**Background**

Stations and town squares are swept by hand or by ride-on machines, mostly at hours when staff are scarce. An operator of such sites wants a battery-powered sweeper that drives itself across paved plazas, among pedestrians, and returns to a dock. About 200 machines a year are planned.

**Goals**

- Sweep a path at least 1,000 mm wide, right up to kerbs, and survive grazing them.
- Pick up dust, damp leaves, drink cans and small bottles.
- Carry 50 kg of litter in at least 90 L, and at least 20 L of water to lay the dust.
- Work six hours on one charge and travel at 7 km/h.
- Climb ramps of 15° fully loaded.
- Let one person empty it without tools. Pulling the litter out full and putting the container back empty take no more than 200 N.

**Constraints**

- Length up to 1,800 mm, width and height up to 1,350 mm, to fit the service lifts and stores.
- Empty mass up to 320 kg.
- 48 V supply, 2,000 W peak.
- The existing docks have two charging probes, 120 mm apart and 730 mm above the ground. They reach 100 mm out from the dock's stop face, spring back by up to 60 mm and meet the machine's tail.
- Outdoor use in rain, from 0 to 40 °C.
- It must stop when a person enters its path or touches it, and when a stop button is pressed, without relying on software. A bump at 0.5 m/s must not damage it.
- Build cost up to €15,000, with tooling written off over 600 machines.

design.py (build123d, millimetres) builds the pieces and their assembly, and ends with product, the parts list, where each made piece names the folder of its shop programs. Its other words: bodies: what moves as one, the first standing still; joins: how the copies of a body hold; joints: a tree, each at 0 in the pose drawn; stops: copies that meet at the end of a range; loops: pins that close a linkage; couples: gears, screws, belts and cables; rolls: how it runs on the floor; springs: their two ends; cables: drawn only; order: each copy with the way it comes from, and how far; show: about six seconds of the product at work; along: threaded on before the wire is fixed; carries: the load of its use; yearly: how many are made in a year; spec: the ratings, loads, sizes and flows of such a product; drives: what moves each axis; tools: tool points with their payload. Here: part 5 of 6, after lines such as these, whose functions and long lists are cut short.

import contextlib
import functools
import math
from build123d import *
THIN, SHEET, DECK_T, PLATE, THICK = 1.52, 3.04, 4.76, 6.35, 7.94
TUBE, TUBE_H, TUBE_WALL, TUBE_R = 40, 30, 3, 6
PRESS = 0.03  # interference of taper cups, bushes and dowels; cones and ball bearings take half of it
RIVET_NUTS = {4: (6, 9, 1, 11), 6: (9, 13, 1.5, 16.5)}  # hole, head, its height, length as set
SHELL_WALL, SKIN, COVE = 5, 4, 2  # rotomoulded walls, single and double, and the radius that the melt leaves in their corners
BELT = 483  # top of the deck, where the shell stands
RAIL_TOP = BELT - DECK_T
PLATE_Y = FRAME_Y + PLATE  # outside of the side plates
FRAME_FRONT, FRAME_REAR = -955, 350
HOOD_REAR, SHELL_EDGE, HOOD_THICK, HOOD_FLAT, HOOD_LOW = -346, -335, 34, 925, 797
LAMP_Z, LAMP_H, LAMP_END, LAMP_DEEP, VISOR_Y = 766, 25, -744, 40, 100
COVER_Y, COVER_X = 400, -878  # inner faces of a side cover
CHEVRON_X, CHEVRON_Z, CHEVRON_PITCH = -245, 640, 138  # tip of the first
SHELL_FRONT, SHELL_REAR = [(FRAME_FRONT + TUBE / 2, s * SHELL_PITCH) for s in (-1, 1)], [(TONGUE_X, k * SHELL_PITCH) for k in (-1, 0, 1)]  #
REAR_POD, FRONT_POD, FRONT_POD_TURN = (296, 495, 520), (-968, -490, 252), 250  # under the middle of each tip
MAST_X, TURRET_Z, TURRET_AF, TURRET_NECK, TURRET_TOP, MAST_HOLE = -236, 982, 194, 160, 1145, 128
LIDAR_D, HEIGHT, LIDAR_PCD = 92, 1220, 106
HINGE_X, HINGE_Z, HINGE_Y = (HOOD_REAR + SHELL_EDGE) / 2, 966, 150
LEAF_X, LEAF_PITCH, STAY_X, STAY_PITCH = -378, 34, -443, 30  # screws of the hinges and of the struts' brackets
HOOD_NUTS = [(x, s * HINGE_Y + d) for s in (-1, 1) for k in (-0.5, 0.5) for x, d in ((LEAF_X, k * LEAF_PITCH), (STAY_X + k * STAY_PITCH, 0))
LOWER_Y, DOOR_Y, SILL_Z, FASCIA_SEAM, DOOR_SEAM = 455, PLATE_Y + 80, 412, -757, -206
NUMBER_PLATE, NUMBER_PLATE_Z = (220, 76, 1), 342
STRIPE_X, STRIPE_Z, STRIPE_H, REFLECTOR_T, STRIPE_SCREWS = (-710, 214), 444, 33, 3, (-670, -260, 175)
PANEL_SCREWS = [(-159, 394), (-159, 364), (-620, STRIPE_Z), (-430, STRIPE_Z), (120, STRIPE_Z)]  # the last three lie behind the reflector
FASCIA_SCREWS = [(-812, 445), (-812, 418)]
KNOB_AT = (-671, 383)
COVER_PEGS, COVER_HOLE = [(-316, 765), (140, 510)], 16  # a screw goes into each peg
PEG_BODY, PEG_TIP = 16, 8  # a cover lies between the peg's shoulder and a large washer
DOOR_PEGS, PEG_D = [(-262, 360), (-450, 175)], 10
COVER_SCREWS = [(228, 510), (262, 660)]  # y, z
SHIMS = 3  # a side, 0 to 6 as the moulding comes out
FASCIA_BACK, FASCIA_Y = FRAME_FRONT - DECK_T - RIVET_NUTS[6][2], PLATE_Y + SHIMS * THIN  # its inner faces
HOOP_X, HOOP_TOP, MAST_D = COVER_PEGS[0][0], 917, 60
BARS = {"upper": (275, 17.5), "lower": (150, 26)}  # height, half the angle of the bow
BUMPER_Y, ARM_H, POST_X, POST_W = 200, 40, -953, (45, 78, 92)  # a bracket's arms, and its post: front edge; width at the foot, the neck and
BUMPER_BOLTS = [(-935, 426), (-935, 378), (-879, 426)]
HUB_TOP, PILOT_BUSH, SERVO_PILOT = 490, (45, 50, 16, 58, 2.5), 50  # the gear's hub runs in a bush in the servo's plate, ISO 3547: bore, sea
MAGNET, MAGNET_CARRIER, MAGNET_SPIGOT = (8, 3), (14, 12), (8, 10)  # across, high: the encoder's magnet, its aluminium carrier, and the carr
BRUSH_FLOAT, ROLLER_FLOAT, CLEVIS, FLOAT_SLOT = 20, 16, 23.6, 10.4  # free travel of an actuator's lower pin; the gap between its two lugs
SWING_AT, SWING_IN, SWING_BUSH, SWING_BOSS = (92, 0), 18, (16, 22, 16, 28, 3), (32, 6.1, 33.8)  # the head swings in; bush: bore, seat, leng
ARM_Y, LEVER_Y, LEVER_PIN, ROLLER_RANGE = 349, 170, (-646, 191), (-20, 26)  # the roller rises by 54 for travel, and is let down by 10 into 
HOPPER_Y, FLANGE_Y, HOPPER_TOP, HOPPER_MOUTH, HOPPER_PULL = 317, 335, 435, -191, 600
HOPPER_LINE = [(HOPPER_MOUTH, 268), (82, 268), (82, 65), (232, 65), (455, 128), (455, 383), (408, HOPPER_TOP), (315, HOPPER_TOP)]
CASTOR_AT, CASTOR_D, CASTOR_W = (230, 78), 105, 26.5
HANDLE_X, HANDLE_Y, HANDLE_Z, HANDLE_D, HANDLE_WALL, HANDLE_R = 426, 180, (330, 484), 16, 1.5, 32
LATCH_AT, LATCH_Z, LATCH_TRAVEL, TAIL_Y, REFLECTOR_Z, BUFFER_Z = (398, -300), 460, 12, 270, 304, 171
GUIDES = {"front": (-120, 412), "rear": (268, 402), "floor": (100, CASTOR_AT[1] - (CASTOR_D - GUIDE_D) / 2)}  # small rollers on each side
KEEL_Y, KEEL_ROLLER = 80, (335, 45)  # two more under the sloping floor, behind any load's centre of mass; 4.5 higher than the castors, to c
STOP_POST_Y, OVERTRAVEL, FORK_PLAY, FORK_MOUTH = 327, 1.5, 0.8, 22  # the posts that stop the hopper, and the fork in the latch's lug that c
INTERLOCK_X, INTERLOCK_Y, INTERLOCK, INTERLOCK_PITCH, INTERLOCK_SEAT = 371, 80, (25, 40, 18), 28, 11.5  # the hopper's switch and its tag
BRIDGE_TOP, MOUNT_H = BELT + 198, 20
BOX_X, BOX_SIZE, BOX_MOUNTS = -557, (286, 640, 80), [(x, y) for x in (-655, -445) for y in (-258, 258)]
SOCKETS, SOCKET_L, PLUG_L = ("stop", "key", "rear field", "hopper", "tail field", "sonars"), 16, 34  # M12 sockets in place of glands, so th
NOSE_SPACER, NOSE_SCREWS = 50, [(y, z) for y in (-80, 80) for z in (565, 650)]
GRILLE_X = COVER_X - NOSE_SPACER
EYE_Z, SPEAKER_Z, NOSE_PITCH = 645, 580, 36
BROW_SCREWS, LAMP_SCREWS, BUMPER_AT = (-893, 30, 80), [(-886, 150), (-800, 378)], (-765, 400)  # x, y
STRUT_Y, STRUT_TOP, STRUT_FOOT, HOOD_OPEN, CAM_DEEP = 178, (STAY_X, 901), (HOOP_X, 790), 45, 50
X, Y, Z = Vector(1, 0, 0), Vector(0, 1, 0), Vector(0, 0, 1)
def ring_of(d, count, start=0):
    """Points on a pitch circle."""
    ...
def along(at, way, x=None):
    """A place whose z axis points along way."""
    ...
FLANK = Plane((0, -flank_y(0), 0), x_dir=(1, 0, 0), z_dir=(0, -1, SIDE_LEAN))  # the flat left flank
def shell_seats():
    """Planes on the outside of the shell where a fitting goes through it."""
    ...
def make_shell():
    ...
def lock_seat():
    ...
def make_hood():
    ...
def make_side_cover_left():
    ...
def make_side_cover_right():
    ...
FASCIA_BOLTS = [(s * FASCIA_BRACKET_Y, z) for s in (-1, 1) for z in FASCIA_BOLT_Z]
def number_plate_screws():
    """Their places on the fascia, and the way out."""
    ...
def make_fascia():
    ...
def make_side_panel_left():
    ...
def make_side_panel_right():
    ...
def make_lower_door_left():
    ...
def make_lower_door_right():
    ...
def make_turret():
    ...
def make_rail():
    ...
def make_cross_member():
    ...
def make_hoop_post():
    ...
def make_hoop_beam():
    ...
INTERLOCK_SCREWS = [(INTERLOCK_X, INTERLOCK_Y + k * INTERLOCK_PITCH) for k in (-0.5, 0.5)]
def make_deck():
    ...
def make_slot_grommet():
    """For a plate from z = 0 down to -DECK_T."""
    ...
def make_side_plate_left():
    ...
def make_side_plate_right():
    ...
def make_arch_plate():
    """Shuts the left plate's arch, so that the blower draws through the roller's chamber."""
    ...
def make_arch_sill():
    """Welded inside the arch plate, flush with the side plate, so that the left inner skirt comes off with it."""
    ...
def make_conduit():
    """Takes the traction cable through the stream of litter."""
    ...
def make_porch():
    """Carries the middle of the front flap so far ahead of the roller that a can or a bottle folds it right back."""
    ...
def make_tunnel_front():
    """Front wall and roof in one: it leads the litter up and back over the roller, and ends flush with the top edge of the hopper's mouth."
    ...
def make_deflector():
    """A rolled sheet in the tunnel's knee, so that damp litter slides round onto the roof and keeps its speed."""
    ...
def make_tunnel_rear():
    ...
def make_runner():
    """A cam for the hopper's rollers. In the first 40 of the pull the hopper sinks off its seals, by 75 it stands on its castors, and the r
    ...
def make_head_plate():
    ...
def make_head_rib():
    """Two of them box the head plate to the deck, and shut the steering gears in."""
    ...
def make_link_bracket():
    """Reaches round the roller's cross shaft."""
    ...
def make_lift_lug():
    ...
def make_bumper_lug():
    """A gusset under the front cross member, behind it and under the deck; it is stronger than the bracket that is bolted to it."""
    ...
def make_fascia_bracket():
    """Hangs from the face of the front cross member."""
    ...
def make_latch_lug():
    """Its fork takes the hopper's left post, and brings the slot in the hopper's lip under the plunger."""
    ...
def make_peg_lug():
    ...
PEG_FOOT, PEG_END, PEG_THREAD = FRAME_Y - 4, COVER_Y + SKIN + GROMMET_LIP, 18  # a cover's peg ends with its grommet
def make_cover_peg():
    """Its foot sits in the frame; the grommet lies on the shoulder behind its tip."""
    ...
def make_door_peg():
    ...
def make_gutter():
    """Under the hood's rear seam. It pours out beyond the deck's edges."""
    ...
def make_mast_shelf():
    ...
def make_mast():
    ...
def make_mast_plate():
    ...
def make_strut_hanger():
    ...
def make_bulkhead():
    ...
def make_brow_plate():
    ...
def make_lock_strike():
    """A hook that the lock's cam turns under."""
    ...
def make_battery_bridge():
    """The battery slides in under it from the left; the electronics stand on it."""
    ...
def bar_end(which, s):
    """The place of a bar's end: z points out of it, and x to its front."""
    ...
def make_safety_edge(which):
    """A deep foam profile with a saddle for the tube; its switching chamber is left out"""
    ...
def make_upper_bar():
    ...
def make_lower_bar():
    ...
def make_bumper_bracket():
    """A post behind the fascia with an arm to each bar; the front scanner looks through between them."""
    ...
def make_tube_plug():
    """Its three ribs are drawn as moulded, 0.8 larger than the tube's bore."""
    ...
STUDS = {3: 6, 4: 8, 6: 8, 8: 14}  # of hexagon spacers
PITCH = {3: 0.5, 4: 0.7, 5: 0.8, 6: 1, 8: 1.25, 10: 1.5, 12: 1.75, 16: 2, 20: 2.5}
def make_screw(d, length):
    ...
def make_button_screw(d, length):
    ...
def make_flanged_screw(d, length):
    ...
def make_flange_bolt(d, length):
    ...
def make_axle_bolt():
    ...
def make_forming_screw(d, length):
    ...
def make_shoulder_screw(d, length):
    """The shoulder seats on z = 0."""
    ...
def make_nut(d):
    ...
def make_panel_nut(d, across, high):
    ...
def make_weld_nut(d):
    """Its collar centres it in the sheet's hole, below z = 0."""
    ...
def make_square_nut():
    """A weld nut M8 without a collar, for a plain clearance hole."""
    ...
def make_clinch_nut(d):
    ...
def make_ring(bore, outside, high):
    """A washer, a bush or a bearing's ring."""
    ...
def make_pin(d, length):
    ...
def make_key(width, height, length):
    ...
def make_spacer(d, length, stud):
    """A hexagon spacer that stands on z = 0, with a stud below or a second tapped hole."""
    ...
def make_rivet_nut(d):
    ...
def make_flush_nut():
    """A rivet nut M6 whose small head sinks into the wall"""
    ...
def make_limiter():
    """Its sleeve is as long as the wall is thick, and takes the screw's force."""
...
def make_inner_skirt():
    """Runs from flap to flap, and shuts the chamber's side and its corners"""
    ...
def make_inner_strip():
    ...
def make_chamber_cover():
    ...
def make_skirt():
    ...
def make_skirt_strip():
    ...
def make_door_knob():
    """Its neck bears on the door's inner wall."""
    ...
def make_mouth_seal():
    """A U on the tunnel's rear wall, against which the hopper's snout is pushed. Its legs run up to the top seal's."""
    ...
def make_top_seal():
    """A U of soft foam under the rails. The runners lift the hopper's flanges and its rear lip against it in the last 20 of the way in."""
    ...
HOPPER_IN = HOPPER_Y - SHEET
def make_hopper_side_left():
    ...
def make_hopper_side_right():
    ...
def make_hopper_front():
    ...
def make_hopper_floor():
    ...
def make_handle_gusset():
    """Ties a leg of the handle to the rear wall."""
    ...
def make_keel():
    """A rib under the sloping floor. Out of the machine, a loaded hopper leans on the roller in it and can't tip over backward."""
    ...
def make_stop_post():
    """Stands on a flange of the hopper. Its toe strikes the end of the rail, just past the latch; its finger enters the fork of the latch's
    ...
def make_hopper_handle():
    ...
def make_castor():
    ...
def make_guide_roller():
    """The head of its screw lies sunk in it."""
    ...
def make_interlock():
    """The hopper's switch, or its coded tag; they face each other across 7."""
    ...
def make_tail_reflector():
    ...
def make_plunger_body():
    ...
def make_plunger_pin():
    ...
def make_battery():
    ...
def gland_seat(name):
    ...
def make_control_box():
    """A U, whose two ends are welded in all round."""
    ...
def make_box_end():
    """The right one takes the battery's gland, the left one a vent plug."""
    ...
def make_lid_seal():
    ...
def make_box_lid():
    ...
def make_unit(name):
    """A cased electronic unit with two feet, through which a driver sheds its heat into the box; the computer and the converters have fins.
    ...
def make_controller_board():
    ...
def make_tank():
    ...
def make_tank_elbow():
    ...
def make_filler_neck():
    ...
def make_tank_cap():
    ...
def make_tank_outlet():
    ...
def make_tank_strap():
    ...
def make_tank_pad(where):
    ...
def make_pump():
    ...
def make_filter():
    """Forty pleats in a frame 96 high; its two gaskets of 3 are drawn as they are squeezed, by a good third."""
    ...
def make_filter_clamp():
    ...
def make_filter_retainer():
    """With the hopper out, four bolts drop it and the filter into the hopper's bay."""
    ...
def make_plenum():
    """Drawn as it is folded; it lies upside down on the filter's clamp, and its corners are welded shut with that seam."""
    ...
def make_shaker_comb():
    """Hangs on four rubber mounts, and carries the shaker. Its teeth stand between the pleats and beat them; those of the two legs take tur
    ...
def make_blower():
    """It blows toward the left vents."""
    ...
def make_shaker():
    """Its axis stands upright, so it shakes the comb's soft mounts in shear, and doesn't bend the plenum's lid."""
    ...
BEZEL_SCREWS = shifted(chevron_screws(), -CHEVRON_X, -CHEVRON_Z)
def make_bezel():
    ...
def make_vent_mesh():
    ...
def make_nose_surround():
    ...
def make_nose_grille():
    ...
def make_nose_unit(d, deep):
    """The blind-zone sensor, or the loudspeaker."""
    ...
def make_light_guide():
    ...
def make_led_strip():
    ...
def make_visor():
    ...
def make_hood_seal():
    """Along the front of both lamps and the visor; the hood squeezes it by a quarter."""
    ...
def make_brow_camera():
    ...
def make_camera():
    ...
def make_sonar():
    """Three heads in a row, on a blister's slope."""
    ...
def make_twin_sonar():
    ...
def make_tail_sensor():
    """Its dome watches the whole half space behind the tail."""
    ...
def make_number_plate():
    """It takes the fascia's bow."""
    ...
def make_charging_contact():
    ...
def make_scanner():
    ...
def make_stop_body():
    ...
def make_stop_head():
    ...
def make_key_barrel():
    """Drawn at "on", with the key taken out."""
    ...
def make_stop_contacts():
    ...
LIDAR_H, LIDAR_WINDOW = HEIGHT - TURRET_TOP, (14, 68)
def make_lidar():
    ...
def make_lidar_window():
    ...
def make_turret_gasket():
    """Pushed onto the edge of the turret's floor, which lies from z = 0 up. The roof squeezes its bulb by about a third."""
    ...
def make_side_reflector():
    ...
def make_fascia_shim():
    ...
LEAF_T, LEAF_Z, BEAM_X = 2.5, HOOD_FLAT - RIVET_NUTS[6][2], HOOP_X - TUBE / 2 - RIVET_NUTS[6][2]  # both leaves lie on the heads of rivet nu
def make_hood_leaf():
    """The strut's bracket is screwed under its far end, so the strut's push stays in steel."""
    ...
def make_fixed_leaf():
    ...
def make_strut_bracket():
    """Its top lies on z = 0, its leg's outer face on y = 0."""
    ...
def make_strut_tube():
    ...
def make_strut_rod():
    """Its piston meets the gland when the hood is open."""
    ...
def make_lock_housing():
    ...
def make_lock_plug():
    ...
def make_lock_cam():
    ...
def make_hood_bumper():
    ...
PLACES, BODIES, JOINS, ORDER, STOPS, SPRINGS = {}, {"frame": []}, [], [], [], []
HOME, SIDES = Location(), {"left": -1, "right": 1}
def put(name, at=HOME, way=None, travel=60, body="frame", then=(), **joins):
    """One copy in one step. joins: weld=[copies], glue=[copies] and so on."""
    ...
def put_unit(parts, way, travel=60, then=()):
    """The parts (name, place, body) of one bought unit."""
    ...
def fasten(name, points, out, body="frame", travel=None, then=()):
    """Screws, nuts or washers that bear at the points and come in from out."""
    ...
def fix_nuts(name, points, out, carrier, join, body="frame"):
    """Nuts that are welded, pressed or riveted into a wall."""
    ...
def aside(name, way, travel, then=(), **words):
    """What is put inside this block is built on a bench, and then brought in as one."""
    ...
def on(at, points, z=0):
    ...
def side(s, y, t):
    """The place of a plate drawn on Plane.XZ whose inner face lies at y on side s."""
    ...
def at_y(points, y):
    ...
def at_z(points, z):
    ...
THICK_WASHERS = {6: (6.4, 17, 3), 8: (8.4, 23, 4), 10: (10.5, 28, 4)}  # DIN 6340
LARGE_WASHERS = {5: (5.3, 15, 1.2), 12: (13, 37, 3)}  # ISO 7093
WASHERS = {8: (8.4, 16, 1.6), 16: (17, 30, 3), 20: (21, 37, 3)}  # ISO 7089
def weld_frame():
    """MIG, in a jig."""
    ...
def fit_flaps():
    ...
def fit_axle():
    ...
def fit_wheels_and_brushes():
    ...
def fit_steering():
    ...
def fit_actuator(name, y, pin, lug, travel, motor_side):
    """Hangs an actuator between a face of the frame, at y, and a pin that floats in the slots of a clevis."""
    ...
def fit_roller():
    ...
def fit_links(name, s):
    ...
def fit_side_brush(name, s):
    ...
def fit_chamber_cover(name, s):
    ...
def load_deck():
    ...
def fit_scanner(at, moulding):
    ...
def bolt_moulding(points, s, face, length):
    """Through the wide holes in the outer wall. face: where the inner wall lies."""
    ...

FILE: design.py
def fit_lower_body():
    with aside("fascia", -X, 300):
        fascia = put("Fascia")
        fit_scanner(FRONT_POD, fascia)
        fix_nuts("Rivet nut M6", [(FASCIA_BACK, y, z) for y, z in FASCIA_BOLTS], X, fascia, "crimp")
        put("Number plate", HOME, -X)
        for at, out in number_plate_screws():
            fasten("Forming screw 3x10", [at + out * NUMBER_PLATE[2]], out)
    fasten("Bolt M6x25", [(FRAME_FRONT, y, z) for y, z in FASCIA_BOLTS], X, then=[-Z * 450])
    for name, s in SIDES.items():
        for k in range(SHIMS):
            put("Fascia shim", side(s, PLATE_Y + k * THIN, THIN), X, 90, then=[Y * s * 200])
        bolt_moulding(FASCIA_SCREWS, s, FASCIA_Y, 20)
        panel, seat = put(f"Side panel {name}", HOME, Y * s, 150), LOWER_Y + RIVET_NUTS[4][2]
        bolt_moulding(PANEL_SCREWS, s, PLATE_Y, 12)
        fix_nuts("Rivet nut M4", [(x, s * LOWER_Y, STRIPE_Z) for x in STRIPE_SCREWS], Y * s, panel, "crimp")
        put("Side reflector", side(s, seat, REFLECTOR_T), Y * s)
        fasten("Button screw M4x16", [(x, s * (seat + REFLECTOR_T), STRIPE_Z) for x in STRIPE_SCREWS], Y * s)
        with aside(f"{name} door", Y * s, 60):
            door = put(f"Lower door {name}")
            for at in at_y(DOOR_PEGS, s * DOOR_Y):
                put("Grommet", along(at, -Y * s), -Y * s, snap=[door])
        fasten("Door knob", at_y([KNOB_AT], s * (DOOR_Y + SKIN)), Y * s)
    with aside("bumper", -Z, 400):
        brackets = [put("Bumper bracket", side(s, BUMPER_Y, THICK), Z if s > 0 else None) for s in (-1, 1)]
        for which in BARS:
            bar = put(f"{which.capitalize()} bar", HOME, -X, weld=brackets)
            for s in (-1, 1):
                put("Tube plug", bar_end(which, s).location, bar_end(which, s).z_dir, press=[bar])
            put(f"{which.capitalize()} edge", HOME, -X, glue=[bar])
    for s in (-1, 1):
        fasten("Bolt M10x30", at_y(BUMPER_BOLTS, s * BUMPER_Y), -Y * s)
        fasten("Nut M10", at_y(BUMPER_BOLTS, s * (BUMPER_Y + 2 * THICK)), Y * s, travel=25)


def roller_seats(s):
    """Where the screws of the hopper's small rollers bear."""
    return {**{which: Vector(x, s * HOPPER_Y, z) for which, (x, z) in GUIDES.items()}, "keel": Vector(*at_y([KEEL_ROLLER], s * KEEL_Y))}


def fit_hopper():
    x, z = CASTOR_AT
    rear = HOPPER_LINE[4][0]
    with aside("hopper", X, 700, aside={"Plunger pin-1": [0, 0, LATCH_TRAVEL]}):
        floor = put("Hopper floor", body="hopper")
        front = put("Hopper front", HOME, Z, 400, "hopper", weld=[floor])
        for name, s in SIDES.items():
            wall = put(f"Hopper side {name}", HOME, Y * s, body="hopper", weld=[floor, front])
            put("Stop post", side(s, STOP_POST_Y - THICK / 2, THICK), Z, body="hopper", weld=[wall])
            put("Keel", side(s, KEEL_Y - SHEET, SHEET), -Z, body="hopper", weld=[floor])
        gussets = [put("Handle gusset", side(s, HANDLE_Y - SHEET / 2, SHEET), -X, 250, "hopper", weld=[floor]) for s in (-1, 1)]
        put("Hopper handle", Pos(HANDLE_X, 0, 0), Z, 120, "hopper", weld=[floor] + gussets)
        for name, s in SIDES.items():
            put("Castor", along((x, s * (HOPPER_Y + 0.25), z), Y * s), Y * s, body=f"{name} castor")
            fasten("Large washer M12", [(x, s * (HOPPER_Y + 27), z)], Y * s, "hopper")
            fasten("Shoulder screw 12x30", [(x, s * HOPPER_Y, z)], Y * s, "hopper")
            fasten("Nut M10", [(x, s * HOPPER_IN, z)], -Y * s, "hopper")
            for which, seat in roller_seats(s).items():
                put("Guide roller", along(seat + Y * s / 4, Y * s), Y * s, body=f"{name} {which} roller")
                fasten("Shoulder screw 10x10", [seat], Y * s, "hopper")
                fasten("Nut M8", [seat - Y * s * SHEET], -Y * s, "hopper")
            put("Tail reflector", along((rear, s * TAIL_Y, REFLECTOR_Z), X, Y), X, body="hopper", glue=[floor])
            put("Buffer", along((rear + MOUNT_H, s * TAIL_Y, BUFFER_Z), -X), X, body="hopper")
            fasten("Nut M6", [(rear - THIN, s * TAIL_Y, BUFFER_Z)], -X, "hopper", 200, [Z * 300])
        put("Hopper tag", Pos(INTERLOCK_X, INTERLOCK_Y, HOPPER_TOP), Z, body="hopper")
        fasten("Screw M4x20", at_z(INTERLOCK_SCREWS, HOPPER_TOP + INTERLOCK_SEAT), Z, "hopper")
        fasten("Nut M4", at_z(INTERLOCK_SCREWS, HOPPER_TOP - THIN), -Z, "hopper")

def fit_shell():
    seats = shell_seats()
    with aside("shell", Z, 700):
        shell = put("Shell")
        fix_nuts("Flush nut M6", at_z(SHELL_FRONT + SHELL_REAR, BELT), -Z, shell, "crimp")
        fit_scanner(REAR_POD, shell)
        for kind, name in (("cameras", "Camera"), ("sonars", "Sonar"), ("flank", "Twin sonar"), ("contacts", "Charging contact"), ("tail", "Tail sensor")):
            grip = SHELL_WALL + (0.06 if kind == "tail" else 0)  # in the tail's bow the nut bears on its corners
            for seat in seats[kind]:
                put(name, seat.location, seat.z_dir)
                fasten("Panel nut M16", [seat.origin - seat.z_dir * grip], -seat.z_dir, travel=30, then=[Vector(-seat.origin.X / 2, -seat.origin.Y / 2, 0), -Z * 500])
        for kind, moving, body in (("Stop", "Stop head", "stop button"), ("Key", "Key barrel", "key")):
            seat = seats[kind.lower()][0]
            put_unit([(f"{kind} body", seat.location, "frame"), (moving, seat.location, body)], seat.z_dir)
            fasten(f"{kind} nut", [seat.origin - seat.z_dir * SHELL_WALL], -seat.z_dir)
            put(f"{kind} contacts", seat.location, -seat.z_dir)
        seat = seats["filler"][0]
        neck = put("Filler neck", seat.location, seat.z_dir, snap=[shell])
        put("Tank cap", seat.location * Pos(0, 0, 4), seat.z_dir, snap=[neck])
    fasten("Screw M6x20", at_z(SHELL_FRONT, RAIL_TOP), -Z, travel=450)
    fasten("Flanged screw M6x20", at_z(SHELL_REAR, RAIL_TOP), -Z, travel=450)
    fasten("Cable plug", [gland_seat(name).origin + X * SOCKET_L for name in SOCKETS], X, travel=12, then=[Z * 45, -X * 60, Z * 300])
    for name, z in (("Blind-zone sensor", EYE_Z), ("Loudspeaker", SPEAKER_Z)):
        put(name, along((COVER_X, 0, z), -X, Y), -X, 150)
        fasten("Screw M4x10", [(COVER_X + SHEET, k * NOSE_PITCH, z) for k in (-0.5, 0.5)], X)
    with aside("nose", -X, 150):
        surround = put("Nose surround")
        for y, z in NOSE_SCREWS:
            put("Insert M4x8", along((GRILLE_X - THIN, y, z), X), X, press=[surround])  # melted in with an iron
        put("Nose grille", HOME, X)
        fasten("Spacer M4x50", [(GRILLE_X, y, z) for y, z in NOSE_SCREWS], X)
    fasten("Screw M4x10", [(COVER_X + SHEET, y, z) for y, z in NOSE_SCREWS], X)
    brow = [put("Visor", HOME, Z)]
    fasten("Button screw M4x35", [(BROW_SCREWS[0], s * BROW_SCREWS[2], LAMP_Z + LAMP_H) for s in (-1, 1)], Z)
    for s in (-1, 1):
        at = Location((0, 0, LAMP_Z + LAMP_H / 2), (180 * (s > 0), 0, 0))
        guide = put("Light guide", at, Z)
        put("LED strip", at, Z, glue=[guide])
        fasten("Button screw M5x35", [(x, s * y, LAMP_Z + LAMP_H) for x, y in LAMP_SCREWS], Z)
        put("Hood bumper", Pos(BUMPER_AT[0], s * BUMPER_AT[1], LAMP_Z + LAMP_H), Z, glue=[guide])
        brow.append(guide)
    put("Hood seal", Pos(0, 0, LAMP_Z + LAMP_H), Z, glue=brow)
    with aside("turret", Z, 200):
        turret = put("Turret", Pos(MAST_X, 0, 0))
        put("Turret gasket", Pos(MAST_X, 0, TURRET_Z), -Z, snap=[turret])
    at = Pos(MAST_X, 0, TURRET_TOP)
    put_unit([("Lidar", at, "frame"), ("Lidar window", at * Pos(0, 0, LIDAR_WINDOW[0]), "frame")], Z)
    fasten("Screw M4x16", on(at, ring_of(LIDAR_PCD, 4, 45), 4), Z, travel=90)


def fit_hood():
    lock = lock_seat()
    with aside("hood", -X, 60, [Z * 300]):
        hood = put("Hood", body="hood")
        fix_nuts("Rivet nut M6", at_z(HOOD_NUTS, HOOD_FLAT), -Z, hood, "crimp", "hood")
        for name, s in SIDES.items():
            at = Pos(HINGE_X, s * HINGE_Y, HINGE_Z)
            put_unit([("Hood leaf", at, "hood"), ("Fixed leaf", at, "frame")], X, 150)
            fasten("Button screw M6x20", [(LEAF_X, s * HINGE_Y + k * LEAF_PITCH, LEAF_Z - LEAF_T) for k in (-0.5, 0.5)], -Z, "hood")
            put("Strut bracket", Location((STAY_X, s * STRUT_Y, LEAF_Z - LEAF_T), (0, 0, 180 * (s < 0))), -Z, body="hood")
            fasten("Button screw M6x25", [(STAY_X + k * STAY_PITCH, s * HINGE_Y, LEAF_Z - LEAF_T - SHEET) for k in (-0.5, 0.5)], -Z, "hood")
            top, foot = (Vector(x, s * (STRUT_Y + 5), z) for x, z in (STRUT_TOP, STRUT_FOOT))
            way = (foot - top).normalized()
            put_unit([("Strut tube", along(top, way, way.cross(Y)), f"{name} strut"), ("Strut rod", along(foot, -way, way.cross(Y)), f"{name} strut rod")], Y * s, 25)
            fasten("Shoulder screw 6x10", at_y([STRUT_TOP], s * STRUT_Y), Y * s, "hood", 40)
            fasten("Thin nut M5", at_y([STRUT_TOP], s * (STRUT_Y - SHEET)), -Y * s, "hood", 10, [-Z * 200])
        put_unit([("Lock housing", lock.location, "hood"), ("Lock plug", lock.location, "lock")], lock.z_dir, 80)
        fasten("Lock nut", [lock.origin - lock.z_dir * SKIN], -lock.z_dir, "hood", 70)
    # What follows is screwed in straight, with the hood held open; its ways are given for the shut hood
    reach = [X * 42, -Z * 100, -Y * 600]
    put("Lock cam", lock.location, -lock.z_dir, 15, "lock", reach)
    fasten("Button screw M5x10", [lock.origin - lock.z_dir * (CAM_DEEP + 3)], -lock.z_dir, "lock", 15, reach)
    for s in (-1, 1):
        fasten("Button screw M6x20", [(BEAM_X - LEAF_T, s * HINGE_Y + k * LEAF_PITCH, HOOP_TOP - TUBE_H / 2) for k in (-0.5, 0.5)], -X, travel=48, then=[-Z * 110, Y * s * 500])
        fasten("Shoulder screw 6x10", at_y([STRUT_FOOT], s * STRUT_Y), Y * s, travel=300 if s > 0 else 25, then=[] if s > 0 else [-X * 45, -Y * 500])


def fit_side_cover(name, s):
    flank = FLANK if s < 0 else Plane(*(Vector(v.X, -v.Y, v.Z) for v in (FLANK.origin, FLANK.x_dir, FLANK.z_dir)))
    with aside(f"{name} side cover", Y * s, 300):
        cover = put(f"Side cover {name}")
        for at in at_y(COVER_PEGS, s * COVER_Y):
            put("Cover grommet", along(at, -Y * s), -Y * s, snap=[cover])
        for k in (0, 1):
            at = flank.location * Pos(CHEVRON_X + k * CHEVRON_PITCH, -s * CHEVRON_Z, 0)
            put("Vent mesh", at, flank.z_dir)
            put("Bezel", at, flank.z_dir)
            fasten("Forming screw 3x10", on(at, BEZEL_SCREWS, -SKIN), -flank.z_dir, travel=60)
    fasten("Flanged screw M6x16", [(COVER_X - SKIN, s * y, z) for y, z in COVER_SCREWS], -X, travel=130)
    fasten("Large washer M5", at_y(COVER_PEGS, s * PEG_END), Y * s, travel=60)
    fasten("Flanged screw M5x16", at_y(COVER_PEGS, s * (PEG_END + LARGE_WASHERS[5][2])), Y * s, travel=60)


weld_frame()
fit_flaps()
fit_axle()
for side_name, sign in SIDES.items():
    fit_links(side_name, sign)
fit_roller()
fit_steering()
for side_name, sign in SIDES.items():
    fit_side_brush(side_name, sign)
    fit_chamber_cover(side_name, sign)
fit_actuator("roller", -LEVER_Y, LEVER_PIN, "Lift lever-1", ROLLER_FLOAT, 1)
load_deck()
fit_lower_body()
fit_wheels_and_brushes()
fit_shell()
fit_hopper()
fit_hood()
for side_name, sign in SIDES.items():
    fit_side_cover(side_name, sign)

if __name__ == "__main__":
    assembly = Compound(children=[
        PLACES["Deck"][0] * make_deck(),  # Deck-1
        *[at * piece for piece in [make_weld_nut(6)] for at in PLACES["Weld nut M6"]],  # Weld nut M6
        *[at * piece for piece in [make_weld_nut(8)] for at in PLACES["Weld nut M8"]],  # Weld nut M8
        *[at * piece for piece in [make_rail()] for at in PLACES["Rail"]],  # Rail
        *[at * piece for piece in [make_cross_member()] for at in PLACES["Cross member"]],  # Cross member
        *[at * piece for piece in [make_head_rib()] for at in PLACES["Head rib"]],  # Head rib
        PLACES["Head plate"][0] * make_head_plate(),  # Head plate-1
        *[at * piece for piece in [make_lift_lug()] for at in PLACES["Lift lug"]],  # Lift lug
        PLACES["Side plate left"][0] * make_side_plate_left(),  # Side plate left-1
        PLACES["Side plate right"][0] * make_side_plate_right(),  # Side plate right-1
        PLACES["Tunnel front"][0] * make_tunnel_front(),  # Tunnel front-1
        *[at * piece for piece in [make_square_nut()] for at in PLACES["Square weld nut M8"]],  # Square weld nut M8
        PLACES["Deflector"][0] * make_deflector(),  # Deflector-1
        PLACES["Tunnel rear"][0] * make_tunnel_rear(),  # Tunnel rear-1
        PLACES["Porch"][0] * make_porch(),  # Porch-1
        PLACES["Conduit"][0] * make_conduit(),  # Conduit-1
        PLACES["Latch lug"][0] * make_latch_lug(),  # Latch lug-1
        PLACES["Battery bridge"][0] * make_battery_bridge(),  # Battery bridge-1
        PLACES["Bulkhead"][0] * make_bulkhead(),  # Bulkhead-1
        PLACES["Brow plate"][0] * make_brow_plate(),  # Brow plate-1
        *[at * piece for piece in [make_weld_nut(5)] for at in PLACES["Weld nut M5"]],  # Weld nut M5
        *[at * piece for piece in [make_weld_nut(4)] for at in PLACES["Weld nut M4"]],  # Weld nut M4
        PLACES["Lock strike"][0] * make_lock_strike(),  # Lock strike-1
        *[at * piece for piece in [make_runner()] for at in PLACES["Runner"]],  # Runner
        *[at * piece for piece in [make_link_bracket()] for at in PLACES["Link bracket"]],  # Link bracket
        *[at * piece for piece in [make_fascia_bracket()] for at in PLACES["Fascia bracket"]],  # Fascia bracket
        *[at * piece for piece in [make_bumper_lug()] for at in PLACES["Bumper lug"]],  # Bumper lug
        *[at * piece for piece in [make_hoop_post()] for at in PLACES["Hoop post"]],  # Hoop post
        *[at * piece for piece in [make_peg_lug()] for at in PLACES["Peg lug"]],  # Peg lug
        *[at * piece for piece in [make_cover_peg()] for at in PLACES["Cover peg"]],  # Cover peg
        PLACES["Hoop beam"][0] * make_hoop_beam(),  # Hoop beam-1
        *[at * piece for piece in [make_strut_hanger()] for at in PLACES["Strut hanger"]],  # Strut hanger
        PLACES["Gutter"][0] * make_gutter(),  # Gutter-1
        PLACES["Mast shelf"][0] * make_mast_shelf(),  # Mast shelf-1
        PLACES["Mast"][0] * make_mast(),  # Mast-1
        PLACES["Mast plate"][0] * make_mast_plate(),  # Mast plate-1
        *[at * piece for piece in [make_rivet_nut(6)] for at in PLACES["Rivet nut M6"]],  # Rivet nut M6
        *[at * piece for piece in [make_slot_grommet()] for at in PLACES["Slot grommet"]],  # Slot grommet
        PLACES["Mouth seal"][0] * make_mouth_seal(),  # Mouth seal-1
        PLACES["Top seal"][0] * make_top_seal(),  # Top seal-1
        PLACES["Hopper switch"][0] * make_interlock(),  # Hopper switch-1
        *[at * piece for piece in [make_screw(4, 16)] for at in PLACES["Screw M4x16"]],  # Screw M4x16
        *[at * piece for piece in [make_inner_skirt()] for at in PLACES["Inner skirt"]],  # Inner skirt
        *[at * piece for piece in [make_inner_strip()] for at in PLACES["Inner strip"]],  # Inner strip
        *[at * piece for piece in [make_flanged_screw(6, 12)] for at in PLACES["Flanged screw M6x12"]],  # Flanged screw M6x12
        PLACES["Flap"][0] * make_flap(),  # Flap-1
        PLACES["Flap strip"][0] * make_flap_strip(),  # Flap strip-1
        *[at * piece for piece in [make_flanged_screw(6, 16)] for at in PLACES["Flanged screw M6x16"]],  # Flanged screw M6x16
        *[at * piece for piece in [make_front_flap()] for at in PLACES["Front flap"]],  # Front flap
        *[at * piece for piece in [make_front_strip()] for at in PLACES["Front strip"]],  # Front strip
        PLACES["Transaxle"][0] * make_transaxle(),  # Transaxle-1
        *[at * piece for piece in [make_half_shaft()] for at in PLACES["Half shaft"]],  # Half shaft
        *[at * piece for piece in [make_axle_shim()] for at in PLACES["Axle shim"]],  # Axle shim
        *[at * piece for piece in [make_flange_bolt(10, 25)] for at in PLACES["Bolt M10x25"]],  # Bolt M10x25
        *[at * piece for piece in [make_flange_bolt(10, 20)] for at in PLACES["Bolt M10x20"]],  # Bolt M10x20
        *[at * piece for piece in [make_wheel_hub()] for at in PLACES["Wheel hub"]],  # Wheel hub
        *[at * piece for piece in [make_ring(*WASHERS[16])] for at in PLACES["Washer M16"]],  # Washer M16
        *[at * piece for piece in [make_nut(16)] for at in PLACES["Nut M16"]],  # Nut M16
        *[at * piece for piece in [make_pivot_block()] for at in PLACES["Pivot block"]],  # Pivot block
        PLACES["Cross shaft"][0] * make_cross_shaft(),  # Cross shaft-1
        *[at * piece for piece in [make_lift_lever()] for at in PLACES["Lift lever"]],  # Lift lever
        *[at * piece for piece in [make_thrust_ring()] for at in PLACES["Thrust ring"]],  # Thrust ring
        PLACES["Idler head"][0] * make_idler_head(),  # Idler head-1
        PLACES["Drive arm"][0] * make_drive_arm(),  # Drive arm-1
        PLACES["Drive felt"][0] * make_drive_felt(),  # Drive felt-1
        *[at * piece for piece in [make_block_sleeve()] for at in PLACES["Block sleeve"]],  # Block sleeve
        *[at * piece for piece in [make_ring(*WASHERS[8])] for at in PLACES["Washer M8"]],  # Washer M8
        *[at * piece for piece in [make_flange_bolt(8, 80)] for at in PLACES["Bolt M8x80"]],  # Bolt M8x80
        *[at * piece for piece in [make_nut(8)] for at in PLACES["Nut M8"]],  # Nut M8
        *[at * piece for piece in [make_cartridge()] for at in PLACES["Cartridge"]],  # Cartridge
        *[at * piece for piece in [make_bearing_outer()] for at in PLACES["Bearing outer"]],  # Bearing outer
        *[at * piece for piece in [make_bearing_inner()] for at in PLACES["Bearing inner"]],  # Bearing inner
        *[at * piece for piece in [make_bearing_spacer()] for at in PLACES["Bearing spacer"]],  # Bearing spacer
        PLACES["Drive shaft"][0] * make_drive_shaft(),  # Drive shaft-1
        *[at * piece for piece in [make_key(6, 6, 25)] for at in PLACES["Key 6x6x25"]],  # Key 6x6x25
        *[at * piece for piece in [make_roller_hub()] for at in PLACES["Roller hub"]],  # Roller hub
        *[at * piece for piece in [make_ring(*THICK_WASHERS[10])] for at in PLACES["Thick washer M10"]],  # Thick washer M10
        *[at * piece for piece in [make_flanged_screw(8, 20)] for at in PLACES["Flanged screw M8x20"]],  # Flanged screw M8x20
        PLACES["Roller pulley"][0] * make_roller_pulley(),  # Roller pulley-1
        PLACES["Roller motor"][0] * make_roller_motor(),  # Roller motor-1
        PLACES["Motor shaft"][0] * make_motor_shaft(),  # Motor shaft-1
        PLACES["Motor pulley"][0] * make_motor_pulley(),  # Motor pulley-1
        *[at * piece for piece in [make_ring(*THICK_WASHERS[6])] for at in PLACES["Thick washer M6"]],  # Thick washer M6
        *[at * piece for piece in [make_flanged_screw(5, 16)] for at in PLACES["Flanged screw M5x16"]],  # Flanged screw M5x16
        PLACES["Belt"][0] * make_belt(),  # Belt-1
        *[at * piece for piece in [make_spacer(6, 35, STUDS[6])] for at in PLACES["Spacer M6x35"]],  # Spacer M6x35
        PLACES["Belt guard"][0] * make_belt_guard(),  # Belt guard-1
        PLACES["Roller"][0] * make_roller(),  # Roller-1
        PLACES["Arch plate"][0] * make_arch_plate(),  # Arch plate-1
        PLACES["Arch sill"][0] * make_arch_sill(),  # Arch sill-1
        PLACES["Idler shaft"][0] * make_idler_shaft(),  # Idler shaft-1
        PLACES["Idler plate"][0] * make_idler_plate(),  # Idler plate-1
        PLACES["Idler felt"][0] * make_idler_felt(),  # Idler felt-1
        *[at * piece for piece in [make_flange_bolt(8, 16)] for at in PLACES["Bolt M8x16"]],  # Bolt M8x16
        PLACES["Steering head"][0] * make_steering_head(),  # Steering head-1
        *[at * piece for piece in [make_taper_cup()] for at in PLACES["Taper cup"]],  # Taper cup
        *[at * piece for piece in [make_flange_bolt(8, 20)] for at in PLACES["Bolt M8x20"]],  # Bolt M8x20
        PLACES["Fork crown"][0] * make_fork_crown(),  # Fork crown-1
        *[at * piece for piece in [make_fork_leg()] for at in PLACES["Fork leg"]],  # Fork leg
        PLACES["Stem"][0] * make_stem(),  # Stem-1
        PLACES["Shaft seal"][0] * make_shaft_seal(),  # Shaft seal-1
        *[at * piece for piece in [make_taper_cone()] for at in PLACES["Taper cone"]],  # Taper cone
        PLACES["Front tyre"][0] * make_front_tyre(),  # Front tyre-1
        PLACES["Front rim"][0] * make_front_rim(),  # Front rim-1
        PLACES["Front sleeve"][0] * make_front_sleeve(),  # Front sleeve-1
        PLACES["Axle bolt M20x140"][0] * make_axle_bolt(),  # Axle bolt M20x140-1
        *[at * piece for piece in [make_nut(20)] for at in PLACES["Nut M20"]],  # Nut M20
        PLACES["Key 8x7x20"][0] * make_key(8, 7, 20),  # Key 8x7x20-1
        PLACES["Steering gear"][0] * make_steering_gear(),  # Steering gear-1
        PLACES["Stop pin"][0] * make_pin(10, 60),  # Stop pin-1
        PLACES["Washer M20"][0] * make_ring(*WASHERS[20]),  # Washer M20-1
        PLACES["Magnet carrier"][0] * make_magnet_carrier(),  # Magnet carrier-1
        PLACES["Encoder magnet"][0] * make_pin(MAGNET[0] - 0.1, MAGNET[1]),  # Encoder magnet-1
        PLACES["Servo plate"][0] * make_servo_plate(),  # Servo plate-1
        PLACES["Pilot bush"][0] * make_flanged_bush(*PILOT_BUSH),  # Pilot bush-1
        *[at * piece for piece in [make_flange_bolt(6, 20)] for at in PLACES["Bolt M6x20"]],  # Bolt M6x20
        PLACES["Servo"][0] * make_servo(),  # Servo-1
        PLACES["Servo shaft"][0] * make_servo_shaft(),  # Servo shaft-1
        PLACES["Pinion"][0] * make_pinion(),  # Pinion-1
        *[at * piece for piece in [make_screw(5, 16)] for at in PLACES["Screw M5x16"]],  # Screw M5x16
        PLACES["Encoder bridge"][0] * make_encoder_bridge(),  # Encoder bridge-1
        PLACES["Encoder"][0] * make_encoder(),  # Encoder-1
        *[at * piece for piece in [make_screw(4, 10)] for at in PLACES["Screw M4x10"]],  # Screw M4x10
        *[at * piece for piece in [make_button_screw(6, 8)] for at in PLACES["Button screw M6x8"]],  # Button screw M6x8
        *[at * piece for piece in [make_proximity_switch()] for at in PLACES["Proximity sensor"]],  # Proximity sensor
        *[at * piece for piece in [make_panel_nut(8, 13, 4)] for at in PLACES["Sensor nut"]],  # Sensor nut
        *[at * piece for piece in [make_link()] for at in PLACES["Link"]],  # Link
        *[at * piece for piece in [make_ring(12.02, 16 + PRESS, 16)] for at in PLACES["Link bush"]],  # Link bush
        *[at * piece for piece in [make_shoulder_screw(12, 20)] for at in PLACES["Shoulder screw 12x20"]],  # Shoulder screw 12x20
        *[at * piece for piece in [make_spring_spool()] for at in PLACES["Spring spool"]],  # Spring spool
        *[at * piece for piece in [make_shoulder_screw(12, 40)] for at in PLACES["Shoulder screw 12x40"]],  # Shoulder screw 12x40
        *[at * piece for piece in [make_panel_nut(10, 16, 5)] for at in PLACES["Thin nut M10"]],  # Thin nut M10
        *[at * piece for piece in [make_carrier_arm()] for at in PLACES["Carrier arm"]],  # Carrier arm
        *[at * piece for piece in [make_swing_boss()] for at in PLACES["Swing boss"]],  # Swing boss
        *[at * piece for piece in [make_carrier_upright()] for at in PLACES["Carrier upright"]],  # Carrier upright
        *[at * piece for piece in [make_carrier_lug()] for at in PLACES["Carrier lug"]],  # Carrier lug
        *[at * piece for piece in [make_flanged_bush(*SWING_BUSH)] for at in PLACES["Swing bush"]],  # Swing bush
        *[at * piece for piece in [make_relief_spring()] for at in PLACES["Relief spring"]],  # Relief spring
        *[at * piece for piece in [make_actuator()] for at in PLACES["Actuator"]],  # Actuator
        *[at * piece for piece in [make_actuator_rod()] for at in PLACES["Actuator rod"]],  # Actuator rod
        *[at * piece for piece in [make_shoulder_screw(10, 20)] for at in PLACES["Shoulder screw 10x20"]],  # Shoulder screw 10x20
        *[at * piece for piece in [make_panel_nut(8, 13, 4)] for at in PLACES["Thin nut M8"]],  # Thin nut M8
        *[at * piece for piece in [make_shoulder_screw(10, 40)] for at in PLACES["Shoulder screw 10x40"]],  # Shoulder screw 10x40
        *[at * piece for piece in [make_carrier_base()] for at in PLACES["Carrier base"]],  # Carrier base
        *[at * piece for piece in [make_tangle_guard()] for at in PLACES["Tangle guard"]],  # Tangle guard
        *[at * piece for piece in [make_brush_motor()] for at in PLACES["Brush motor"]],  # Brush motor
        *[at * piece for piece in [make_brush_shaft()] for at in PLACES["Brush shaft"]],  # Brush shaft
        *[at * piece for piece in [make_screw(8, 65)] for at in PLACES["Screw M8x65"]],  # Screw M8x65
        *[at * piece for piece in [make_nozzle()] for at in PLACES["Nozzle"]],  # Nozzle
        *[at * piece for piece in [make_brush_hub()] for at in PLACES["Brush hub"]],  # Brush hub
        *[at * piece for piece in [make_ring(*THICK_WASHERS[8])] for at in PLACES["Thick washer M8"]],  # Thick washer M8
        *[at * piece for piece in [make_flanged_screw(6, 20)] for at in PLACES["Flanged screw M6x20"]],  # Flanged screw M6x20
        *[at * piece for piece in [make_ring(*LARGE_WASHERS[12])] for at in PLACES["Large washer M12"]],  # Large washer M12
        *[at * piece for piece in [make_shoulder_screw(16, 40)] for at in PLACES["Shoulder screw 16x40"]],  # Shoulder screw 16x40
        *[at * piece for piece in [make_panel_nut(12, 18, 6)] for at in PLACES["Thin nut M12"]],  # Thin nut M12
        *[at * piece for piece in [make_shoulder_screw(10, 30)] for at in PLACES["Shoulder screw 10x30"]],  # Shoulder screw 10x30
        *[at * piece for piece in [make_swing_spring()] for at in PLACES["Swing spring"]],  # Swing spring
        *[at * piece for piece in [make_spacer(6, 60, STUDS[6])] for at in PLACES["Spacer M6x60"]],  # Spacer M6x60
        *[at * piece for piece in [make_spacer(6, 80, STUDS[6])] for at in PLACES["Spacer M6x80"]],  # Spacer M6x80
        *[at * piece for piece in [make_chamber_cover()] for at in PLACES["Chamber cover"]],  # Chamber cover
        *[at * piece for piece in [make_door_peg()] for at in PLACES["Door peg"]],  # Door peg
        *[at * piece for piece in [make_skirt()] for at in PLACES["Skirt"]],  # Skirt
        *[at * piece for piece in [make_skirt_strip()] for at in PLACES["Skirt strip"]],  # Skirt strip
        *[at * piece for piece in [make_flange_bolt(6, 12)] for at in PLACES["Bolt M6x12"]],  # Bolt M6x12
        *[at * piece for piece in [make_buffer()] for at in PLACES["Buffer"]],  # Buffer
        *[at * piece for piece in [make_button_screw(6, 10)] for at in PLACES["Button screw M6x10"]],  # Button screw M6x10
        PLACES["Battery"][0] * make_battery(),  # Battery-1
        PLACES["Pump"][0] * make_pump(),  # Pump-1
        PLACES["Control box"][0] * make_control_box(),  # Control box-1
        *[at * piece for piece in [make_box_end()] for at in PLACES["Box end"]],  # Box end
        *[at * piece for piece in [make_clinch_nut(3)] for at in PLACES["Clinch nut M3"]],  # Clinch nut M3
        *[at * piece for piece in [make_clinch_nut(4)] for at in PLACES["Clinch nut M4"]],  # Clinch nut M4
        *[at * piece for piece in [make_unit("Main driver")] for at in PLACES["Main driver"]],  # Main driver
        PLACES["Safety relay"][0] * make_unit("Safety relay"),  # Safety relay-1
        PLACES["Fuse block"][0] * make_unit("Fuse block"),  # Fuse block-1
        *[at * piece for piece in [make_unit("Contactor")] for at in PLACES["Contactor"]],  # Contactor
        *[at * piece for piece in [make_unit("Small driver")] for at in PLACES["Small driver"]],  # Small driver
        PLACES["Converter 24 V"][0] * make_unit("Converter 24 V"),  # Converter 24 V-1
        PLACES["Converter 12 V"][0] * make_unit("Converter 12 V"),  # Converter 12 V-1
        *[at * piece for piece in [make_spacer(3, 10, STUDS[3])] for at in PLACES["Spacer M3x10"]],  # Spacer M3x10
        PLACES["Controller board"][0] * make_controller_board(),  # Controller board-1
        *[at * piece for piece in [make_screw(3, 6)] for at in PLACES["Screw M3x6"]],  # Screw M3x6
        *[at * piece for piece in [make_gland(20)] for at in PLACES["Gland M20"]],  # Gland M20
        *[at * piece for piece in [make_panel_nut(20, 24, 4)] for at in PLACES["Panel nut M20"]],  # Panel nut M20
        *[at * piece for piece in [make_gland(16)] for at in PLACES["Gland M16"]],  # Gland M16
        *[at * piece for piece in [make_panel_nut(16, 19, 4)] for at in PLACES["Panel nut M16"]],  # Panel nut M16
        *[at * piece for piece in [make_panel_socket()] for at in PLACES["Panel socket"]],  # Panel socket
        PLACES["Vent plug"][0] * make_vent_plug(),  # Vent plug-1
        *[at * piece for piece in [make_spacer(6, BOX_SIZE[2], 0)] for at in PLACES["Pillar M6x80"]],  # Pillar M6x80
        *[at * piece for piece in [make_tank_pad("end")] for at in PLACES["End pad"]],  # End pad
        PLACES["Tank"][0] * make_tank(),  # Tank-1
        PLACES["Tank elbow"][0] * make_tank_elbow(),  # Tank elbow-1
        PLACES["Tank outlet"][0] * make_tank_outlet(),  # Tank outlet-1
        *[at * piece for piece in [make_tank_strap()] for at in PLACES["Tank strap"]],  # Tank strap
        *[at * piece for piece in [make_tank_pad("top")] for at in PLACES["Top pad"]],  # Top pad
        *[at * piece for piece in [make_tank_pad("side")] for at in PLACES["Side pad"]],  # Side pad
        *[at * piece for piece in [make_flange_bolt(6, 16)] for at in PLACES["Bolt M6x16"]],  # Bolt M6x16
        PLACES["Box lid"][0] * make_box_lid(),  # Box lid-1
        PLACES["Computer"][0] * make_unit("Computer"),  # Computer-1
        PLACES["Router"][0] * make_unit("Router"),  # Router-1
        PLACES["Lid seal"][0] * make_lid_seal(),  # Lid seal-1
        *[at * piece for piece in [make_spacer(8, 95, STUDS[8])] for at in PLACES["Spacer M8x95"]],  # Spacer M8x95
        PLACES["Filter clamp"][0] * make_filter_clamp(),  # Filter clamp-1
        PLACES["Plenum"][0] * make_plenum(),  # Plenum-1
        PLACES["Blower"][0] * make_blower(),  # Blower-1
        *[at * piece for piece in [make_nut(6)] for at in PLACES["Nut M6"]],  # Nut M6
        PLACES["Shaker comb"][0] * make_shaker_comb(),  # Shaker comb-1
        PLACES["Shaker"][0] * make_shaker(),  # Shaker-1
        PLACES["Filter"][0] * make_filter(),  # Filter-1
        PLACES["Filter retainer"][0] * make_filter_retainer(),  # Filter retainer-1
        PLACES["Plunger body"][0] * make_plunger_body(),  # Plunger body-1
        PLACES["Plunger pin"][0] * make_plunger_pin(),  # Plunger pin-1
        PLACES["Brow camera"][0] * make_brow_camera(),  # Brow camera-1
        PLACES["Fascia"][0] * make_fascia(),  # Fascia-1
        *[at * piece for piece in [make_rivet_nut(4)] for at in PLACES["Rivet nut M4"]],  # Rivet nut M4
        *[at * piece for piece in [make_scanner()] for at in PLACES["Scanner"]],  # Scanner
        *[at * piece for piece in [make_button_screw(4, 16)] for at in PLACES["Button screw M4x16"]],  # Button screw M4x16
        PLACES["Number plate"][0] * make_number_plate(),  # Number plate-1
        *[at * piece for piece in [make_flange_bolt(6, 25)] for at in PLACES["Bolt M6x25"]],  # Bolt M6x25
        *[at * piece for piece in [make_fascia_shim()] for at in PLACES["Fascia shim"]],  # Fascia shim
        *[at * piece for piece in [make_limiter()] for at in PLACES["Limiter"]],  # Limiter
        PLACES["Side panel left"][0] * make_side_panel_left(),  # Side panel left-1
        *[at * piece for piece in [make_side_reflector()] for at in PLACES["Side reflector"]],  # Side reflector
        PLACES["Lower door left"][0] * make_lower_door_left(),  # Lower door left-1
        *[at * piece for piece in [make_grommet(PEG_D, 17)] for at in PLACES["Grommet"]],  # Grommet
        *[at * piece for piece in [make_door_knob()] for at in PLACES["Door knob"]],  # Door knob
        PLACES["Side panel right"][0] * make_side_panel_right(),  # Side panel right-1

        PLACES["Lower door right"][0] * make_lower_door_right(),  # Lower door right-1
        *[at * piece for piece in [make_bumper_bracket()] for at in PLACES["Bumper bracket"]],  # Bumper bracket
        PLACES["Upper bar"][0] * make_upper_bar(),  # Upper bar-1
        *[at * piece for piece in [make_tube_plug()] for at in PLACES["Tube plug"]],  # Tube plug
        PLACES["Upper edge"][0] * make_safety_edge("upper"),  # Upper edge-1
        PLACES["Lower bar"][0] * make_lower_bar(),  # Lower bar-1
        PLACES["Lower edge"][0] * make_safety_edge("lower"),  # Lower edge-1
        *[at * piece for piece in [make_flange_bolt(10, 30)] for at in PLACES["Bolt M10x30"]],  # Bolt M10x30
        *[at * piece for piece in [make_nut(10)] for at in PLACES["Nut M10"]],  # Nut M10
        *[at * piece for piece in [make_rear_tyre()] for at in PLACES["Rear tyre"]],  # Rear tyre
        *[at * piece for piece in [make_rear_rim()] for at in PLACES["Rear rim"]],  # Rear rim
        *[at * piece for piece in [make_brush_disc()] for at in PLACES["Brush disc"]],  # Brush disc
        *[at * piece for piece in [make_bristles()] for at in PLACES["Bristles"]],  # Bristles
        *[at * piece for piece in [make_screw(6, 20)] for at in PLACES["Screw M6x20"]],  # Screw M6x20
        PLACES["Shell"][0] * make_shell(),  # Shell-1
        *[at * piece for piece in [make_flush_nut()] for at in PLACES["Flush nut M6"]],  # Flush nut M6
        *[at * piece for piece in [make_camera()] for at in PLACES["Camera"]],  # Camera
        *[at * piece for piece in [make_sonar()] for at in PLACES["Sonar"]],  # Sonar
        PLACES["Twin sonar"][0] * make_twin_sonar(),  # Twin sonar-1
        *[at * piece for piece in [make_charging_contact()] for at in PLACES["Charging contact"]],  # Charging contact
        PLACES["Tail sensor"][0] * make_tail_sensor(),  # Tail sensor-1
        PLACES["Stop body"][0] * make_stop_body(),  # Stop body-1
        PLACES["Stop head"][0] * make_stop_head(),  # Stop head-1
        PLACES["Stop nut"][0] * make_panel_nut(22, 26, 6),  # Stop nut-1
        PLACES["Stop contacts"][0] * make_stop_contacts(),  # Stop contacts-1
        PLACES["Key body"][0] * make_stop_body(),  # Key body-1
        PLACES["Key barrel"][0] * make_key_barrel(),  # Key barrel-1
        PLACES["Key nut"][0] * make_panel_nut(22, 26, 6),  # Key nut-1
        PLACES["Key contacts"][0] * make_stop_contacts(),  # Key contacts-1
        PLACES["Filler neck"][0] * make_filler_neck(),  # Filler neck-1
        PLACES["Tank cap"][0] * make_tank_cap(),  # Tank cap-1
        *[at * piece for piece in [make_cable_plug()] for at in PLACES["Cable plug"]],  # Cable plug
        PLACES["Blind-zone sensor"][0] * make_nose_unit(52, 46),  # Blind-zone sensor-1
        PLACES["Loudspeaker"][0] * make_nose_unit(60, 36),  # Loudspeaker-1
        PLACES["Nose surround"][0] * make_nose_surround(),  # Nose surround-1
        *[at * piece for piece in [make_insert()] for at in PLACES["Insert M4x8"]],  # Insert M4x8
        PLACES["Nose grille"][0] * make_nose_grille(),  # Nose grille-1
        *[at * piece for piece in [make_spacer(4, 50, STUDS[4])] for at in PLACES["Spacer M4x50"]],  # Spacer M4x50
        PLACES["Visor"][0] * make_visor(),  # Visor-1
        *[at * piece for piece in [make_button_screw(4, 35)] for at in PLACES["Button screw M4x35"]],  # Button screw M4x35
        *[at * piece for piece in [make_light_guide()] for at in PLACES["Light guide"]],  # Light guide
        *[at * piece for piece in [make_led_strip()] for at in PLACES["LED strip"]],  # LED strip
        *[at * piece for piece in [make_button_screw(5, 35)] for at in PLACES["Button screw M5x35"]],  # Button screw M5x35
        *[at * piece for piece in [make_hood_bumper()] for at in PLACES["Hood bumper"]],  # Hood bumper
        PLACES["Hood seal"][0] * make_hood_seal(),  # Hood seal-1
        PLACES["Turret"][0] * make_turret(),  # Turret-1
        PLACES["Turret gasket"][0] * make_turret_gasket(),  # Turret gasket-1
        PLACES["Lidar"][0] * make_lidar(),  # Lidar-1
        PLACES["Lidar window"][0] * make_lidar_window(),  # Lidar window-1
        PLACES["Hopper floor"][0] * make_hopper_floor(),  # Hopper floor-1
        PLACES["Hopper front"][0] * make_hopper_front(),  # Hopper front-1
        PLACES["Hopper side left"][0] * make_hopper_side_left(),  # Hopper side left-1
        PLACES["Hopper side right"][0] * make_hopper_side_right(),  # Hopper side right-1
        *[at * piece for piece in [make_stop_post()] for at in PLACES["Stop post"]],  # Stop post
        *[at * piece for piece in [make_keel()] for at in PLACES["Keel"]],  # Keel
        *[at * piece for piece in [make_handle_gusset()] for at in PLACES["Handle gusset"]],  # Handle gusset
        PLACES["Hopper handle"][0] * make_hopper_handle(),  # Hopper handle-1
        *[at * piece for piece in [make_castor()] for at in PLACES["Castor"]],  # Castor
        *[at * piece for piece in [make_shoulder_screw(12, 30)] for at in PLACES["Shoulder screw 12x30"]],  # Shoulder screw 12x30
        *[at * piece for piece in [make_guide_roller()] for at in PLACES["Guide roller"]],  # Guide roller
        *[at * piece for piece in [make_shoulder_screw(10, 10)] for at in PLACES["Shoulder screw 10x10"]],  # Shoulder screw 10x10
        *[at * piece for piece in [make_tail_reflector()] for at in PLACES["Tail reflector"]],  # Tail reflector
        PLACES["Hopper tag"][0] * make_interlock(),  # Hopper tag-1
        *[at * piece for piece in [make_screw(4, 20)] for at in PLACES["Screw M4x20"]],  # Screw M4x20
        *[at * piece for piece in [make_nut(4)] for at in PLACES["Nut M4"]],  # Nut M4
        PLACES["Hood"][0] * make_hood(),  # Hood-1
        *[at * piece for piece in [make_hood_leaf()] for at in PLACES["Hood leaf"]],  # Hood leaf
        *[at * piece for piece in [make_fixed_leaf()] for at in PLACES["Fixed leaf"]],  # Fixed leaf
        *[at * piece for piece in [make_button_screw(6, 20)] for at in PLACES["Button screw M6x20"]],  # Button screw M6x20
        *[at * piece for piece in [make_strut_bracket()] for at in PLACES["Strut bracket"]],  # Strut bracket
        *[at * piece for piece in [make_button_screw(6, 25)] for at in PLACES["Button screw M6x25"]],  # Button screw M6x25
        *[at * piece for piece in [make_strut_tube()] for at in PLACES["Strut tube"]],  # Strut tube
        *[at * piece for piece in [make_strut_rod()] for at in PLACES["Strut rod"]],  # Strut rod
        *[at * piece for piece in [make_shoulder_screw(6, 10)] for at in PLACES["Shoulder screw 6x10"]],  # Shoulder screw 6x10
        *[at * piece for piece in [make_panel_nut(5, 8, 2.5)] for at in PLACES["Thin nut M5"]],  # Thin nut M5
        PLACES["Lock housing"][0] * make_lock_housing(),  # Lock housing-1
        PLACES["Lock plug"][0] * make_lock_plug(),  # Lock plug-1
        PLACES["Lock nut"][0] * make_panel_nut(19, 22, 4),  # Lock nut-1
        PLACES["Lock cam"][0] * make_lock_cam(),  # Lock cam-1
        PLACES["Button screw M5x10"][0] * make_button_screw(5, 10),  # Button screw M5x10-1
        PLACES["Side cover left"][0] * make_side_cover_left(),  # Side cover left-1
        *[at * piece for piece in [make_grommet(PEG_TIP, 13.5)] for at in PLACES["Cover grommet"]],  # Cover grommet
        *[at * piece for piece in [make_vent_mesh()] for at in PLACES["Vent mesh"]],  # Vent mesh
        *[at * piece for piece in [make_bezel()] for at in PLACES["Bezel"]],  # Bezel
        *[at * piece for piece in [make_forming_screw(3, 10)] for at in PLACES["Forming screw 3x10"]],  # Forming screw 3x10
        *[at * piece for piece in [make_ring(*LARGE_WASHERS[5])] for at in PLACES["Large washer M5"]],  # Large washer M5
        PLACES["Side cover right"][0] * make_side_cover_right(),  # Side cover right-1
    ])


# ================================================================ Pieces
STEEL, C45, ALLOY, SHEET_ALLOY = "mild steel S235", "steel C45", "aluminium 6061-T6", "aluminium 5052-H32"
BLACK, GREY, DARK_GREY, YELLOW, ZINC = "#17181b paint", "#7f889c plastic", "#5d6576 plastic", "#e3e23c plastic", "zinc steel"
MADE = [  # material, finish, pieces
    ("HDPE", GREY, ["Shell", "Hood", "Side cover left", "Side cover right", "Turret"]),
    ("HDPE", DARK_GREY, ["Fascia", "Side panel left", "Side panel right", "Lower door left", "Lower door right"]),
    ("HDPE", "white plastic", ["Tank"]),
    ("ASA", YELLOW, ["Bezel", "Nose surround"]),
    ("ASA", GREY, ["Visor"]),
    ("acrylic", "#cfc8f2 plastic", ["Light guide"]),
    ("acrylic", "#f2a229 plastic", ["Side reflector"]),
    ("acetal (POM)", "white plastic", ["Castor", "Guide roller", "Pivot block", "Spring spool"]),
    ("rubber NR", "#8a2f38 rubber", ["Skirt", "Inner skirt", "Flap", "Front flap"]),
    ("foam", "black rubber", ["Top seal", "Mouth seal", "Lid seal"]),
    ("felt", "felt", ["Drive felt", "Idler felt"]),
    (STEEL, BLACK, ["Deck", "Rail", "Cross member", "Head rib", "Head plate", "Lift lug", "Side plate left", "Side plate right", "Tunnel front", "Deflector", "Tunnel rear", "Porch", "Conduit", "Latch lug", "Battery bridge", "Bulkhead", "Brow plate",
                    "Lock strike", "Runner", "Link bracket", "Fascia bracket", "Bumper lug", "Hoop post", "Peg lug", "Cover peg", "Hoop beam", "Gutter", "Strut hanger", "Mast shelf", "Mast", "Mast plate"]),
    (STEEL, BLACK, ["Fork crown", "Fork leg", "Cross shaft", "Lift lever", "Thrust ring", "Idler head", "Drive arm", "Idler plate", "Carrier base", "Carrier arm", "Swing boss", "Carrier upright", "Carrier lug", "Tangle guard", "Chamber cover", "Door peg"]),
    (STEEL, BLACK, ["Hopper floor", "Hopper front", "Hopper side left", "Hopper side right", "Stop post", "Keel", "Handle gusset", "Vent mesh", "Nose grille", "Tank strap", "Flap strip", "Front strip", "Skirt strip", "Inner strip", "Arch plate", "Arch sill", "Belt guard", "Filter retainer"]),
    (STEEL, "#33363c paint", ["Bumper bracket", "Upper bar", "Lower bar"]),
    (STEEL, ZINC, ["Servo plate", "Encoder bridge", "Strut bracket", "Bearing spacer", "Block sleeve", "Fascia shim", "Axle shim"]),
    ("stainless steel 304", "steel", ["Swing spring", "Relief spring"]),
    ("stainless steel 304", "chrome", ["Hopper handle"]),
    (C45, "blackened steel", ["Wheel hub", "Stem", "Steering gear", "Pinion", "Drive shaft", "Idler shaft"]),
    (C45, ZINC, ["Brush hub"]),
    (ALLOY, "aluminium", ["Steering head", "Cartridge", "Roller hub", "Magnet carrier"]),
    (SHEET_ALLOY, "aluminium", ["Link", "Control box", "Box end", "Box lid", "Filter clamp", "Plenum", "Shaker comb"]),
    ("FR4", "green plastic", ["Controller board"]),
]
PIECES = {name: {"folder": name.lower().replace(" ", "_"), "material": material, "finish": finish} for material, finish, names in MADE for name in names}


def bought(what, *parts):
    """A unit as it is sold, and its parts: (name, material, finish, grams, threads ...)."""
    for name, material, finish, grams, *threads in parts:
        PIECES[name] = {"bought": what, "material": material, "finish": finish, "grams": grams, **({"threads": sum(threads, [])} if threads else {})}


def male(d, z0, z1, pitch=None):
    return [{"male": True, "d": d, "pitch": pitch or PITCH[d], "from": [0, 0, z0], "to": [0, 0, z1]}]


def tapped(d, z0, z1, points=((0, 0),), pitch=None):
    return [{"male": False, "d": d, "pitch": pitch or PITCH[d], "from": [u, v, z0], "to": [u, v, z1]} for u, v in points]
